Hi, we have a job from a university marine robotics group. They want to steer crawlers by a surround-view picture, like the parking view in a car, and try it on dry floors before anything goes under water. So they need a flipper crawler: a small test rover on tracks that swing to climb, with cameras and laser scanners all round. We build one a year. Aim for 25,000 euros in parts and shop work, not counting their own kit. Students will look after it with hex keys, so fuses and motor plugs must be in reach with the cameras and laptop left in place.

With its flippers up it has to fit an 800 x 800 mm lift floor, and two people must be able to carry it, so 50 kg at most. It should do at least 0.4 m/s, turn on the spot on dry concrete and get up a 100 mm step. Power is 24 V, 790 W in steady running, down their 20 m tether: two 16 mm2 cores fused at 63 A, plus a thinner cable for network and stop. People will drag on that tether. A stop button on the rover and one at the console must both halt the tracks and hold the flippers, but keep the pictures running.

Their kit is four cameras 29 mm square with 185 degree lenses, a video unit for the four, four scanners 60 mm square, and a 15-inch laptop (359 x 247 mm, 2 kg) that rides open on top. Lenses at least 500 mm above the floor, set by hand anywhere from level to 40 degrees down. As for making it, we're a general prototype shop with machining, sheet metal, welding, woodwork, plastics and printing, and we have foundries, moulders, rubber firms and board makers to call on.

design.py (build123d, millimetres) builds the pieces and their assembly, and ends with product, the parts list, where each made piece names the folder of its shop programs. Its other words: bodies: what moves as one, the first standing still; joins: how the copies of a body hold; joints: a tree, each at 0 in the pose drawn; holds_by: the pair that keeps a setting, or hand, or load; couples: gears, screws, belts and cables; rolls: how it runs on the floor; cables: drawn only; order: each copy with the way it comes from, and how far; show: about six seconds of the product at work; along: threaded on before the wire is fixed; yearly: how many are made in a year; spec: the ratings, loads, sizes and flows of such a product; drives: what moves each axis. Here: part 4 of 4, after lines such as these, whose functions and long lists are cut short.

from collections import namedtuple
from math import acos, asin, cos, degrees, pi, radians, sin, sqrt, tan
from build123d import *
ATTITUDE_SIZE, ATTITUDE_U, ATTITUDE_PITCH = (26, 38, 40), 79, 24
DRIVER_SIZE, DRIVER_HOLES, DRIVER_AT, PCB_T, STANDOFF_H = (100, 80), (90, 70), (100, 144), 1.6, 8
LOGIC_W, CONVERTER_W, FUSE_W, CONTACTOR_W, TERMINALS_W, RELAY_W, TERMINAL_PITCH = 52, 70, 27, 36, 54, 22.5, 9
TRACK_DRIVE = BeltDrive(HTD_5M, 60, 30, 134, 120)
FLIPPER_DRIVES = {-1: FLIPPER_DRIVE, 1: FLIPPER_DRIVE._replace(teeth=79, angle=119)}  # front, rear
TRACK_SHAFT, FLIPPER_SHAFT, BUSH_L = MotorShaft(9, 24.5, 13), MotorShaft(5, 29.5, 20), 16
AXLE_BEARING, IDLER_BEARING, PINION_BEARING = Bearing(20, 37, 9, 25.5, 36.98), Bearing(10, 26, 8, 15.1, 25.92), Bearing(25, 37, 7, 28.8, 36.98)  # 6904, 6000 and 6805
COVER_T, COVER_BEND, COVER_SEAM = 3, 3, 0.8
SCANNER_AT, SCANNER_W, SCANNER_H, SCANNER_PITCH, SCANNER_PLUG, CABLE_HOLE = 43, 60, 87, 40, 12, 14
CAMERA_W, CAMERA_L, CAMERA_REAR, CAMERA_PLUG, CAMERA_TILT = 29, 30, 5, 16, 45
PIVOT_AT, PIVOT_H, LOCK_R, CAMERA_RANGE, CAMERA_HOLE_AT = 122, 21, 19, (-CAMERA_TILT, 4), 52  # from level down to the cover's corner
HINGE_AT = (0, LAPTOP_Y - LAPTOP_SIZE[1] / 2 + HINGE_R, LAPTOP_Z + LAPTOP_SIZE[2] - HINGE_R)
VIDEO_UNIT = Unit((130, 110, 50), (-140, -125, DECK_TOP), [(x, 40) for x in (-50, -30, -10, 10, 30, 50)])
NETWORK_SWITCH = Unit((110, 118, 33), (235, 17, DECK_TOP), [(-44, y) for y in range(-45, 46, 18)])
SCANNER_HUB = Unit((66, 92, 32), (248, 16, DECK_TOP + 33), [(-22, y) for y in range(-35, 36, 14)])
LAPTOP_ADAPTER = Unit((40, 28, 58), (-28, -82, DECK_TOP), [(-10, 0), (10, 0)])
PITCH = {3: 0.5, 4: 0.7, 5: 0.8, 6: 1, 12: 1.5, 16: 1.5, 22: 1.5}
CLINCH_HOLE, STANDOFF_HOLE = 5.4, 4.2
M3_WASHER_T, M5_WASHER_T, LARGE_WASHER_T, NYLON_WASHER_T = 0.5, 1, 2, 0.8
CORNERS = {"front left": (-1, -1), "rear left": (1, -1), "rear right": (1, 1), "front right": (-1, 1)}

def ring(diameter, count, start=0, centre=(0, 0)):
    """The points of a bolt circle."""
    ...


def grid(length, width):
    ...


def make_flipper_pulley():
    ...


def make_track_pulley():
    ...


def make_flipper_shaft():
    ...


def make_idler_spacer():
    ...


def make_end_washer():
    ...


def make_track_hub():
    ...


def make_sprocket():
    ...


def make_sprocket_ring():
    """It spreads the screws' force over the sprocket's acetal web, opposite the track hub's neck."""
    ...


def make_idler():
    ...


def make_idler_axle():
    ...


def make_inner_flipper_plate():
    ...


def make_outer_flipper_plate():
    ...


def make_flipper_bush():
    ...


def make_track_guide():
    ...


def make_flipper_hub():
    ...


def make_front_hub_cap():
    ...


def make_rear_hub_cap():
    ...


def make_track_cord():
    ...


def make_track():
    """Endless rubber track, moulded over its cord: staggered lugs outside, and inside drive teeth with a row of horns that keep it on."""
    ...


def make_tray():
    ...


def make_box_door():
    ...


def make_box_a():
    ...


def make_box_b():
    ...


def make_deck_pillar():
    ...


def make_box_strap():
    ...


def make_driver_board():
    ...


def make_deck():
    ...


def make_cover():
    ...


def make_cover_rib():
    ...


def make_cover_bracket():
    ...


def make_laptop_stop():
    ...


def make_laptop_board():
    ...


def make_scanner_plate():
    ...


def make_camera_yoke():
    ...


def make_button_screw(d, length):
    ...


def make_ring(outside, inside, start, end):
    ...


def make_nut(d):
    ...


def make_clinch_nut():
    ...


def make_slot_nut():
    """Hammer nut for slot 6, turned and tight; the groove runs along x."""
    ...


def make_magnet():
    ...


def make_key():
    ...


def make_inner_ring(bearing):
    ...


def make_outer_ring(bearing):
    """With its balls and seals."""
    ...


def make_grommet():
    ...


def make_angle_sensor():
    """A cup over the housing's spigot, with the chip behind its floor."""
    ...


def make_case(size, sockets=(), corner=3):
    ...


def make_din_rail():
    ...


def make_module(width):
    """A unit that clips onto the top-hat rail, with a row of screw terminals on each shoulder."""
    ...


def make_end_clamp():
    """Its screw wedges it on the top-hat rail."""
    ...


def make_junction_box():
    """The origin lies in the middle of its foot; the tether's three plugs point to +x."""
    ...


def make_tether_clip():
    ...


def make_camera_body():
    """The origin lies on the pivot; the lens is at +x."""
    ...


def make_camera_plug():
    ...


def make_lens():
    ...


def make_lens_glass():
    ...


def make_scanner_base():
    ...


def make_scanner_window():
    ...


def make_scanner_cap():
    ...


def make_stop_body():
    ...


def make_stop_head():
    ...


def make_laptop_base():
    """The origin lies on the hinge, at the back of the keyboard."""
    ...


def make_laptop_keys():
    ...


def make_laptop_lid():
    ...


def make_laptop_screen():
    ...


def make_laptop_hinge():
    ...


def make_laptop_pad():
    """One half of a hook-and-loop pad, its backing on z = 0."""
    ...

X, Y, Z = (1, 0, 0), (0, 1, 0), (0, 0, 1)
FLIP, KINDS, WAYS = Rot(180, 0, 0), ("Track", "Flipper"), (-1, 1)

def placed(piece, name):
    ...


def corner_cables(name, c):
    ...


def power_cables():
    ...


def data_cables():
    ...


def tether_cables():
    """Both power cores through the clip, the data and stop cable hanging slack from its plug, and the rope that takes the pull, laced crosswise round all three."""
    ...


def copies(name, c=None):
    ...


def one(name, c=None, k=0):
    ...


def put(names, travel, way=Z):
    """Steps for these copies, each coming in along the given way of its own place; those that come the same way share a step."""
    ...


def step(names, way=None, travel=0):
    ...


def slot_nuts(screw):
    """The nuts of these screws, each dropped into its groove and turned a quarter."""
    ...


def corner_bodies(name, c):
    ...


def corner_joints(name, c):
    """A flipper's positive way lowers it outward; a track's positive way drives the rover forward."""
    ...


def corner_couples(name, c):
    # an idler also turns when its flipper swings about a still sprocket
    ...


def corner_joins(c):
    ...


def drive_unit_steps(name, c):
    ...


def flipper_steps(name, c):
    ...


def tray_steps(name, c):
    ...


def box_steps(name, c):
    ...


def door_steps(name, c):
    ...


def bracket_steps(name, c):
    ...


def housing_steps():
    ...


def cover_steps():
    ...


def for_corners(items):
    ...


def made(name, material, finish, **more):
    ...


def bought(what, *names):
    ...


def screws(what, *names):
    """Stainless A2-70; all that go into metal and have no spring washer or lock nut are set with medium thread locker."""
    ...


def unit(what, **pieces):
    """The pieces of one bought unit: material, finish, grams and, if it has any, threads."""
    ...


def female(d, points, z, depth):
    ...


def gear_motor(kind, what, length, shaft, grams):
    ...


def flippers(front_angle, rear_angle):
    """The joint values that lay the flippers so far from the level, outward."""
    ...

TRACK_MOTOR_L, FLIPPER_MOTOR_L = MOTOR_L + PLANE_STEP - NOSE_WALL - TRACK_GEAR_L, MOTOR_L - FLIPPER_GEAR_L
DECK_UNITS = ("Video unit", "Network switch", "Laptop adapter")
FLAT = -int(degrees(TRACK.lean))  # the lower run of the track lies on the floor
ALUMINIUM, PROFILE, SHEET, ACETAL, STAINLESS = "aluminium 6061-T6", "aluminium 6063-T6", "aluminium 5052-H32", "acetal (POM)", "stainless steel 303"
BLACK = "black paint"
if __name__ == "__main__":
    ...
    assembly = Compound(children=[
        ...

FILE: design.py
        *placed(make_flipper_shaft(), "Flipper shaft"),  # Flipper shaft
        *placed(make_magnet(), "Shaft magnet"),  # Shaft magnet
        *placed(make_key(), "Shaft key"),  # Shaft key
        *placed(make_angle_sensor(), "Angle sensor"),  # Angle sensor
        *placed(make_button_screw(3, 8), "Angle sensor screw"),  # Angle sensor screw
        *placed(make_flipper_pulley(), "Flipper pulley"),  # Flipper pulley
        *placed(make_track_hub(), "Track hub"),  # Track hub
        *placed(make_track_pulley(), "Track pulley"),  # Track pulley
        *placed(make_button_screw(4, 16), "Track pulley screw"),  # Track pulley screw
        *placed(make_sprocket(), "Sprocket"),  # Sprocket
        *placed(make_sprocket_ring(), "Sprocket ring"),  # Sprocket ring
        *placed(make_button_screw(4, 16), "Sprocket screw"),  # Sprocket screw
        *placed(make_inner_flipper_plate(), "Inner flipper plate"),  # Inner flipper plate
        *placed(make_flipper_bush(), "Flipper bush"),  # Flipper bush
        *placed(make_track_guide(), "Track guide"),  # Track guide
        *placed(make_button_screw(4, 12), "Inner guide screw"),  # Inner guide screw
        *placed(make_button_screw(4, 12), "Outer guide screw"),  # Outer guide screw
        *placed(make_idler(), "Idler"),  # Idler
        *placed(make_inner_ring(IDLER_BEARING), "Idler bearing inner ring"),  # Idler bearing inner ring
        *placed(make_outer_ring(IDLER_BEARING), "Idler bearing outer ring"),  # Idler bearing outer ring
        *placed(make_idler_axle(), "Idler axle"),  # Idler axle
        *placed(make_idler_spacer(), "Idler spacer"),  # Idler spacer
        *placed(make_button_screw(5, 12), "Inner idler screw"),  # Inner idler screw
        *placed(make_button_screw(5, 12), "Outer idler screw"),  # Outer idler screw
        *placed(make_track(), "Track"),  # Track
        *placed(make_track_cord(), "Track cord"),  # Track cord
        *placed(make_outer_flipper_plate(), "Outer flipper plate"),  # Outer flipper plate
        *placed(make_clinch_nut(), "Hub clinch nut"),  # Hub clinch nut
        *placed(make_flipper_hub(), "Flipper hub"),  # Flipper hub
        *placed(make_button_screw(4, 10), "Hub screw"),  # Hub screw
        *placed(make_end_washer(), "End washer"),  # End washer
        *placed(make_button_screw(6, 16), "End screw"),  # End screw
        *placed(make_front_hub_cap(), "Front hub cap"),  # Front hub cap
        *placed(make_rear_hub_cap(), "Rear hub cap"),  # Rear hub cap
        *placed(make_button_screw(3, 8), "Hub cap screw"),  # Hub cap screw
        *placed(make_tray(), "Tray"),  # Tray
        *placed(make_button_screw(5, 6), "Tray screw"),  # Tray screw
        *placed(make_grommet(), "Grommet"),  # Grommet
        *placed(make_ring(STANDOFF_HOLE, 3, 0, STANDOFF_H), "Driver standoff"),  # Driver standoff
        *placed(make_driver_board(), "Driver board"),  # Driver board
        *placed(make_button_screw(3, 6), "Driver screw"),  # Driver screw
        *placed(make_clinch_nut(), "Tray clinch nut"),  # Tray clinch nut
        *placed(make_din_rail(), "Top-hat rail"),  # Top-hat rail
        *placed(make_button_screw(4, 6), "Top-hat rail screw"),  # Top-hat rail screw
        *placed(make_module(FUSE_W), "Main fuse"),  # Main fuse
        *placed(make_module(CONTACTOR_W), "Contactor"),  # Contactor
        *placed(make_module(TERMINALS_W), "Terminal block"),  # Terminal block
        *placed(make_module(LOGIC_W), "Logic converter"),  # Logic converter
        *placed(make_module(CONVERTER_W), "Sensor converter"),  # Sensor converter
        *placed(make_module(FUSE_W), "Sensor fuse block"),  # Sensor fuse block
        *placed(make_module(CONVERTER_W), "Laptop converter"),  # Laptop converter
        *placed(make_module(RELAY_W), "Safety relay"),  # Safety relay
        *placed(make_end_clamp(), "End clamp"),  # End clamp
        *placed(make_deck_pillar(), "Deck pillar"),  # Deck pillar
        *placed(make_button_screw(4, 10), "Pillar screw"),  # Pillar screw
        *placed(make_junction_box(), "Junction box"),  # Junction box
        *placed(make_button_screw(5, 8), "Junction box screw"),  # Junction box screw
        *placed(make_tether_clip(), "Tether clip"),  # Tether clip
        *placed(make_button_screw(5, 6), "Tether clip screw"),  # Tether clip screw
        *placed(make_box_a(), "Box A"),  # Box A
        *placed(make_box_b(), "Box B"),  # Box B
        *placed(make_clinch_nut(), "Clinch nut"),  # Clinch nut
        *placed(make_box_door(), "Box door"),  # Box door
        *placed(make_clinch_nut(), "Door clinch nut"),  # Door clinch nut
        *placed(make_button_screw(4, 6), "Door screw"),  # Door screw
        *placed(make_box_strap(), "Box strap"),  # Box strap
        *placed(make_button_screw(5, 6), "Strap rail screw"),  # Strap rail screw
        *placed(make_button_screw(4, 6), "Strap box screw"),  # Strap box screw
        *placed(make_deck(), "Deck"),  # Deck
        *placed(make_cover_bracket(), "Cover bracket"),  # Cover bracket
        *placed(make_clinch_nut(), "Bracket clinch nut"),  # Bracket clinch nut
        *placed(make_button_screw(4, 10), "Deck screw"),  # Deck screw
        *placed(make_case(VIDEO_UNIT.size, VIDEO_UNIT.ports), "Video unit"),  # Video unit
        *placed(make_case(NETWORK_SWITCH.size, NETWORK_SWITCH.ports), "Network switch"),  # Network switch
        *placed(make_case(SCANNER_HUB.size, SCANNER_HUB.ports), "Scanner hub"),  # Scanner hub
        *placed(make_case(LAPTOP_ADAPTER.size, LAPTOP_ADAPTER.ports), "Laptop adapter"),  # Laptop adapter
        *placed(make_cover(), "Cover"),  # Cover
        *placed(make_cover_rib(), "Cover rib"),  # Cover rib
        *placed(make_ring(9, 4.3, 0, NYLON_WASHER_T), "Cover washer"),  # Cover washer
        *placed(make_button_screw(4, 8), "Cover screw"),  # Cover screw
        *placed(make_scanner_base(), "Scanner base"),  # Scanner base
        *placed(make_scanner_window(), "Scanner window"),  # Scanner window
        *placed(make_scanner_cap(), "Scanner cap"),  # Scanner cap
        *placed(make_scanner_plate(), "Scanner plate"),  # Scanner plate
        *placed(make_button_screw(3, 10), "Scanner screw"),  # Scanner screw
        *placed(make_camera_yoke(), "Camera yoke"),  # Camera yoke
        *placed(make_button_screw(3, 10), "Yoke screw"),  # Yoke screw
        *placed(make_ring(7, 3.2, 0, M3_WASHER_T), "Yoke washer"),  # Yoke washer
        *placed(make_nut(3), "Yoke nut"),  # Yoke nut
        *placed(make_camera_body(), "Camera"),  # Camera
        *placed(make_camera_plug(), "Camera plug"),  # Camera plug
        *placed(make_lens(), "Lens"),  # Lens
        *placed(make_lens_glass(), "Lens glass"),  # Lens glass
        *placed(make_ring(7, 3.2, 0, M3_WASHER_T), "Camera spring washer"),  # Camera spring washer
        *placed(make_button_screw(3, 6), "Camera screw"),  # Camera screw
        *placed(make_stop_body(), "Stop button"),  # Stop button
        *placed(make_stop_head(), "Stop button head"),  # Stop button head
        *placed(make_ring(29, 22, -COVER_T - 6, -COVER_T), "Stop button nut"),  # Stop button nut
        *placed(make_laptop_board(), "Laptop board"),  # Laptop board
        *placed(make_laptop_stop(), "Laptop stop"),  # Laptop stop
        *placed(make_button_screw(4, 16), "Laptop stop screw"),  # Laptop stop screw
        *placed(make_nut(4), "Laptop stop nut"),  # Laptop stop nut
        *placed(make_laptop_pad(), "Laptop pad"),  # Laptop pad
        *placed(make_laptop_pad(), "Laptop loop pad"),  # Laptop loop pad
        *placed(make_laptop_base(), "Laptop base"),  # Laptop base
        *placed(make_laptop_keys(), "Laptop keys"),  # Laptop keys
        *placed(make_laptop_lid(), "Laptop lid"),  # Laptop lid
        *placed(make_laptop_screen(), "Laptop screen"),  # Laptop screen
        *placed(make_laptop_hinge(), "Laptop hinge"),  # Laptop hinge
        *placed(make_slot_nut(), "Slot nut"),  # Slot nut
    ])

product = {
    "name": "Flipper-crawler rover with surround-view cameras",
    "yearly": 1,
    "pieces": {
        **made("Long rail", PROFILE, "aluminium"),
        **made("End rail", PROFILE, "aluminium"),
        **made("Inner rail", PROFILE, "aluminium"),
        **made("Post", PROFILE, "aluminium"),
        **made("Box rail", PROFILE, "aluminium"),
        **made("Cross rail", PROFILE, "aluminium"),
        **made("Corner foot", ALUMINIUM, "black anodised aluminium"),
        **made("Bridge strip", SHEET, "aluminium"),
        **made("Middle plate", SHEET, "white paint"),
        **made("Housing tube", "PVC", "dark grey plastic"),
        **made("Front housing lid", ACETAL, "black plastic"),
        **made("Rear housing lid", ACETAL, "black plastic"),
        **made("Housing hanger", SHEET, BLACK),
        **made("Controller shelf", SHEET, "aluminium"),
        **made("Inner plate", ALUMINIUM, BLACK),
        **made("Bearing housing", ALUMINIUM, BLACK),
        **made("Plate spacer", ACETAL, "black plastic"),
        **made("Front side plate", ALUMINIUM, BLACK),
        **made("Rear side plate", ALUMINIUM, BLACK),
        **made("Tie bar", ALUMINIUM, BLACK),
        **made("Motor nose", ALUMINIUM, BLACK),
        **made("Motor tube", PROFILE, "#dcdcd8 paint"),
        **made("Motor cap", ACETAL, "black plastic"),
        **made("Bearing sleeve", ALUMINIUM, "aluminium"),
        **made("Flipper shaft", "aluminium 7075-T6", "aluminium"),
        **made("Track hub", ALUMINIUM, "aluminium"),
        **made("Sprocket", ACETAL, "black plastic"),
        **made("Inner flipper plate", SHEET, BLACK),
        **made("Flipper bush", ACETAL, "black plastic"),
        **made("Track guide", ACETAL, "black plastic"),
        **made("Idler", ACETAL, "black plastic"),
        **made("Idler axle", STAINLESS, "stainless steel"),
        **made("Idler spacer", STAINLESS, "stainless steel"),
        **made("Track", "rubber NR", "black rubber"),
        **made("Outer flipper plate", SHEET, BLACK),
        **made("Flipper hub", ALUMINIUM, BLACK),
        **made("End washer", STAINLESS, "stainless steel"),
        **made("Front hub cap", ACETAL, "white plastic"),
        **made("Rear hub cap", SHEET, BLACK),
        **made("Tray", SHEET, "aluminium"),
        **made("Driver board", "FR4", "green"),
        **made("Deck pillar", ALUMINIUM, "aluminium"),
        **made("Box A", SHEET, "white paint"),
        **made("Box B", SHEET, "white paint"),
        **made("Box strap", SHEET, "white paint"),
        **made("Deck", "plywood", "#9a6f55 paint"),
        **made("Cover bracket", SHEET, "aluminium"),
        **made("Cover", "acrylic", "#8d88b0 clear plastic"),
        **made("Cover rib", "acrylic", "#8d88b0 clear plastic"),
        **made("Scanner plate", SHEET, "aluminium"),
        **made("Camera yoke", SHEET, BLACK),
        **made("Laptop board", "plywood", "#96603c paint"),
        **made("Laptop stop", SHEET, "white paint"),
        **made("Plate brace", ALUMINIUM, BLACK),
        **made("Flipper motor nose", ALUMINIUM, "aluminium"),
        **made("Tension cam", "mild steel S235", "blackened steel"),
        **made("Flipper motor pulley", ALUMINIUM, "aluminium"),
        **made("Flipper motor hub", STAINLESS, "stainless steel"),
        **made("Flipper pulley", ALUMINIUM, "black anodised aluminium"),
        **made("Track pulley", ALUMINIUM, "aluminium"),
        **made("Hub sleeve", ALUMINIUM, "aluminium"),
        **made("Box door", SHEET, "white paint"),
        **made("Sprocket ring", SHEET, "aluminium"),
        **made("Motor pulley", ALUMINIUM, "aluminium", set=True),
        **made("Pulley flange", SHEET, "aluminium"),
        **made("Pulley bush", "steel C45", "blackened steel"),
        **screws("ISO4762 M5x25", "Inner rail screw", "End rail screw", "Post screw", "Box rail screw", "Cross rail screw", "Brace rail screw"),
        **screws("ISO4762 M4x6", "Cam stop screw"),
        **screws("ISO4762 M5x40", "Foot screw"),
        **screws("ISO7380 M6x16", "Tie bar screw", "End screw"),
        **screws("ISO7380 M5x20", "Motor hub end screw"),
        **screws("ISO7380 M5x16", "Brace plate screw", "Nose screw"),
        **screws("ISO7380 M5x12", "Hanger lid screw", "Inner idler screw", "Outer idler screw"),
        **screws("ISO7380 M5x10", "Inner plate screw", "Pulley screw"),
        **screws("ISO7380 M5x8", "Bridge screw", "Middle plate screw", "Junction box screw"),
        **screws("ISO7380 M5x6", "Hanger screw", "Tray screw", "Strap rail screw", "Tether clip screw"),
        **screws("ISO7380 M4x40", "Side plate screw"),
        **screws("ISO7380 M4x16", "Laptop stop screw", "Track pulley screw", "Sprocket screw"),
        **screws("ISO7380 M4x12", "Motor screw", "Inner guide screw", "Outer guide screw"),
        **screws("ISO7380 M4x10", "Shelf screw", "Pillar screw", "Deck screw", "Hub screw"),
        **screws("ISO7380 M4x8", "Cover screw", "Motor hub screw"),
        **screws("ISO7380 M4x6", "Top-hat rail screw", "Strap box screw", "Door screw"),
        **screws("ISO7380 M3x16", "Motor cap screw"),
        **screws("ISO7380 M3x10", "Housing screw", "Scanner screw", "Yoke screw"),
        **screws("ISO7380 M3x8", "Attitude sensor screw", "Angle sensor screw", "Hub cap screw"),
        **screws("ISO7380 M3x6", "Controller screw", "Driver screw", "Camera screw", "Bush screw, thread lock"),
        **unit("ball bearing 6904-2RS, 20 x 37 x 9", Axle_bearing_inner_ring=("bearing steel 100Cr6", "steel", 12), Axle_bearing_outer_ring=("bearing steel 100Cr6", "steel", 25)),
        **bought("BEARING 6805", "Pulley bearing inner ring", "Pulley bearing outer ring"),
        **bought("BEARING 6000", "Idler bearing inner ring", "Idler bearing outer ring"),
        **bought("STANDOFF M3x8", "Controller standoff", "Driver standoff"),
        **bought("GLAND M12", "Housing gland"),
        **bought("GLAND M16", "Motor gland"),
        **bought("ORING 109x2", "Housing O-ring"),
        **unit("encoder disc magnet 6 x 3, neodymium N35H, diametrically magnetised", Shaft_magnet=("neodymium", "nickel", 0.6)),
        **bought("DIN137 M3", "Camera spring washer"),
        **bought("CLINCH M4", "Clinch nut", "Hub clinch nut", "Tray clinch nut", "Bracket clinch nut", "Door clinch nut"),
        **bought("NYLON M4", "Cover washer"),
        **screws("ISO7089 M3", "Yoke washer"),
        **screws("ISO7089 M5", "Nose washer"),
        **screws("ISO10511 M3", "Yoke nut"),
        **screws("ISO10511 M4", "Laptop stop nut"),
        **unit("hammer nut for profile 20, slot 6, M5, steel", Slot_nut=("mild steel", "zinc steel", 1, female(5, [(0, 0)], 1.3, -4.4))),
        **unit("parallel key DIN6885 A 6 x 6 x 28, steel C45", Shaft_key=("steel C45", "steel", 7.5)),
        **unit("shim ring 20 x 28 x 1, steel, DIN 988", Shaft_shim=("steel", "steel", 2.4)),
        **unit("thick washer DIN 7349 M5, 5.3 x 15 x 2, 300 HV, blackened", Pulley_washer=("steel", "blackened steel", 2.4)),
        **gear_motor("Track", "planetary gear motor 42 mm, 24 V 90 W, 140 rpm, 4.4 N m, 4.2 A, encoder, spring brake 24 V 3 W", TRACK_MOTOR_L, TRACK_SHAFT, (360, 420)),
        **gear_motor("Flipper", "planetary gear motor 42 mm, 24 V 40 W, 12.5 rpm, 15 N m, 22.5 N m peak, 2 A, encoder, spring brake 24 V 3 W", FLIPPER_MOTOR_L, FLIPPER_SHAFT, (500, 260)),
        **{name: {"bought": f"timing belt round-tooth {belt.pitch} mm, {belt.width} wide, endless, {teeth * belt.pitch} long, {teeth} teeth", "material": "rubber",
                  "finish": "black rubber", "grams": round(teeth * tooth_grams)}
           for name, (belt, _, _, teeth, _), tooth_grams in (("Track belt", TRACK_DRIVE, 0.25), ("Front flipper belt", FLIPPER_DRIVES[-1], 0.77), ("Rear flipper belt", FLIPPER_DRIVES[1], 0.77))},
        **unit("endless woven aramid band, 720 x 42 x 0.8", Track_cord=("fabric", "black fabric", 20)),
        "Grommet": {"bought": "rubber grommet for a 35 mm hole, 35 x 28, 2 mm panel", "material": "rubber", "finish": "black rubber", "grams": 4},
        **unit("absolute magnetic angle sensor 5 V, 12 bit, in a flanged cup", Angle_sensor=("PA6", "black plastic", 30)),
        **unit("attitude sensor 24 V 0.5 W, CAN", Attitude_sensor=("ABS", "white plastic", 50, female(3, ring(ATTITUDE_PITCH, 2, 90), 0, 7))),
        **unit("single-board computer 5 V 6 W with Ethernet and CAN", Vehicle_controller=("FR4", "green plastic", 70)),
        **unit("top-hat rail 35 x 7.5, 140 long, slotted", **{"Top-hat_rail": ("zinc steel", "zinc steel", 46)}),
        **unit("screwed end clamp for top-hat rail 35, 8 wide", End_clamp=("PA6", "grey plastic", 11)),
        **unit("safety relay 24 V 2 W, two channels, manual reset, two contacts of 6 A, rail clip", Safety_relay=("PA6", "yellow plastic", 170)),
        **unit("fuse holder with 50 A fuse 14 x 51, rail clip", Main_fuse=("PA6", "white plastic", 110)),
        **unit("contactor 63 A DC, coil 24 V 3 W with diode, rail clip", Contactor=("PA6", "grey plastic", 240)),
        **unit("distribution terminal block 80 A with blade fuses, four of 15 A and six of 5 A, rail clip", Terminal_block=("PA6", "grey plastic", 130)),
        **unit("DC converter 24 V to 5 V 3 A, rail clip", Logic_converter=("PC", "dark grey plastic", 120)),
        **unit("isolated DC converter 24 V to 12 V 7.5 A, rail clip", Sensor_converter=("PC", "dark grey plastic", 270)),
        **unit("DC converter 24 V to 20 V 4.5 A, step up and down, rail clip", Laptop_converter=("PC", "dark grey plastic", 270)),
        **unit("junction box with three circular connectors, 24 V 80 A", Junction_box=("PA6", "black plastic", 320)),
        **unit("one-piece cable clamp for a 21 mm bundle, M5", Tether_clip=("zinc steel", "zinc steel", 9)),
        **unit("four-input surround-view video unit 12 V 10 W", Video_unit=("aluminium", "black paint", 420)),
        **unit("five-port Ethernet switch 12 V 3 W", Network_switch=("ABS", "white plastic", 180)),
        **unit("four-port scanner hub 12 V 2 W", Scanner_hub=("ABS", "black plastic", 110)),
        **unit("fused terminal block 12 V, three blade fuses of up to 5 A, rail clip", Sensor_fuse_block=("PA6", "grey plastic", 60)),
        **unit("laptop power adapter 20 V 85 W", Laptop_adapter=("PC", "white plastic", 90)),
        **unit("laser scanner 270 degrees, 30 m, 12 V 8 W", Scanner_base=("aluminium", "black paint", 140, female(3, grid(SCANNER_PITCH, SCANNER_PITCH), 0, 7)),
               Scanner_window=("PC", "#141a38 plastic", 40), Scanner_cap=("PC", "black plastic", 30)),
        **unit("camera 29 x 29 x 30, 12 V 2.5 W, with 185 degree fisheye lens",
               Camera=("aluminium", "black paint", 45, [{"male": False, "d": 3, "pitch": PITCH[3], "from": [x, way * CAMERA_W / 2, 0], "to": [x, way * (CAMERA_W / 2 - 5.5), 0]}
                                                       for x in (0, LOCK_R) for way in WAYS]),
               Camera_plug=("zinc", "nickel", 8), Lens=("aluminium", "black paint", 110), Lens_glass=("glass", "clear", 15)),
        **unit("compact mushroom stop switch 24 V 6 A, latching, 2 NC, for a 22 mm hole", Stop_button_head=("PA6", "red plastic", 14),
               Stop_button=("PA6", "black plastic", 42, [{"male": True, "d": 22, "pitch": PITCH[22], "from": [0, 0, 0], "to": [0, 0, -47]}]),
               Stop_button_nut=("PA6", "grey plastic", 4, female(22, [(0, 0)], -COVER_T, -6))),
        **unit("self-adhesive hook-and-loop pad 110 x 26, 6 thick when closed; 140 N in shear", Laptop_pad=("PA6", "#7fbf5a plastic", 3), Laptop_loop_pad=("PA6", "#7fbf5a plastic", 3)),
        **unit("laptop 15 inch, 20 V 85 W, with friction hinge", Laptop_base=("aluminium", "aluminium", 1400), Laptop_keys=("ABS", "black plastic", 60),
               Laptop_lid=("aluminium", "aluminium", 340), Laptop_screen=("glass", "black plastic", 170), Laptop_hinge=("steel", "black plastic", 50)),
    },
    "bodies": {"frame": ["Long rail-1"], **dict(for_corners(lambda name, c: corner_bodies(name, c).items())), "laptop lid": ["Laptop lid-1", "Laptop screen-1", "Laptop hinge-1"]},
    "joins": [
        *for_corners(lambda name, c: corner_joins(c)),
        *[[standoff, "Controller shelf-1", "press"] for standoff in copies("Controller standoff")],  # self-clinching
        *[[rib, "Cover-1", "glue"] for rib in copies("Cover rib")],  # solvent cement
        *[[f"{name}-1", "Deck-1", "glue"] for name in DECK_UNITS], ["Scanner hub-1", "Network switch-1", "glue"],  # foam mounting tape, not drawn
    ],
    "joints": [
        *for_corners(corner_joints),
        {"name": "laptop lid", "type": "hinge", "on": "frame", "moves": "laptop lid", "at": HINGE_AT, "axis": X, "range": [-90, 40], "holds_by": ["Laptop hinge-1", "Laptop base-1"]},
    ],
    "couples": for_corners(corner_couples),
    # a flipper lifts half the rover on its tip, as on two diagonal ones: 210 N x 0.16 m = 34 N m; it has 15 N m x 54 / 22 x 0.96
    "drives": for_corners(lambda name, c: [
        {"joint": f"{name} track", "by": [one("Track gearhead", c), one("Track motor shaft", c)], "rated": 8.4, "peak": 15, "speed": 420, "brake": True},
        {"joint": f"{name} flipper", "by": [one("Flipper gearhead", c), one("Flipper motor shaft", c)], "rated": 35, "peak": 53, "speed": 30, "brake": True}]),
    "rolls": {"along": [-1, 0, 0], "wheels": [[f"{name} track", one("Sprocket", c)] for name, c in CORNERS.items()]},
    "cables": [*for_corners(corner_cables), *power_cables(), *data_cables(), *tether_cables()],
    # for service, each box's door comes off with two screws: fuses, relay and motor plugs lie behind it
    "order": [
        step(["End rail-1"]), step(copies("Inner rail"), Z, 30), step(["End rail-2"], X, 30), *put("Inner rail screw", 35),
        *put("Long rail", 30, Y), *put("End rail screw", 35),
        *slot_nuts("Hanger screw"), *housing_steps(), *put("Hanger screw", 12),
        step(copies("Plate brace"), (0, 0, -1), 30), *put("Brace rail screw", 35), *slot_nuts("Inner plate screw"),
        *[step(copies("Inner plate", c), (0, c[1], 0), 20) for c in CORNERS.values()], *put("Brace plate screw", 20), *put("Inner plate screw", 15),
        *for_corners(drive_unit_steps), step(copies("Tie bar"), Z, 40), *put("Tie bar screw", 25),
        *for_corners(flipper_steps),
        step(copies("Post"), Z, 130), *put("Post screw", 35), *put("Corner foot", 20), *put("Foot screw", 45),
        *slot_nuts("Middle plate screw"), step(copies("Middle plate"), Z, 100), *put("Middle plate screw", 12), step(["Attitude sensor-1"], Z, 100), *put("Attitude sensor screw", 12),
        *slot_nuts("Bridge screw"), *put("Bridge strip", 20), *put("Bridge screw", 12),
        *put("Box rail", 30), *put("Box rail screw", 35), *put("Cross rail", 30), *put("Cross rail screw", 35),
        *slot_nuts("Tray screw"), *for_corners(tray_steps), *put("Tray screw", 12),
        *slot_nuts("Junction box screw"), *put("Junction box", 170), *put("Junction box screw", 12),
        *slot_nuts("Tether clip screw"), *put("Tether clip", 30), *put("Tether clip screw", 12),
        *for_corners(box_steps), *slot_nuts("Strap rail screw"), *put("Box strap", 20), *put("Strap rail screw", 12), *put("Strap box screw", 12),
        *for_corners(door_steps), *put("Door screw", 12),
        *put("Deck", 30), *for_corners(bracket_steps), *put("Deck screw", 16), step([f"{name}-1" for name in DECK_UNITS], Z, 70), *put("Scanner hub", 40),
        *cover_steps(), *put("Cover washer", 6), *put("Cover screw", 12),
        step([f"Laptop {piece}-1" for piece in ("base", "keys", "lid", "screen", "hinge")], Z, 60),
    ],
    "show": [
        {"move": flippers(FLAT, FLAT), "seconds": 3.2},
        {"move": {**flippers(40, FLAT), "roll": 500}, "seconds": 1.5},
        {"move": {**{f"{name} flipper": 0 for name in CORNERS}, "roll": 0}, "seconds": 3.2},
    ],
    "spec": {"grams": 40000, "volts": 24, "watts": 790},
}
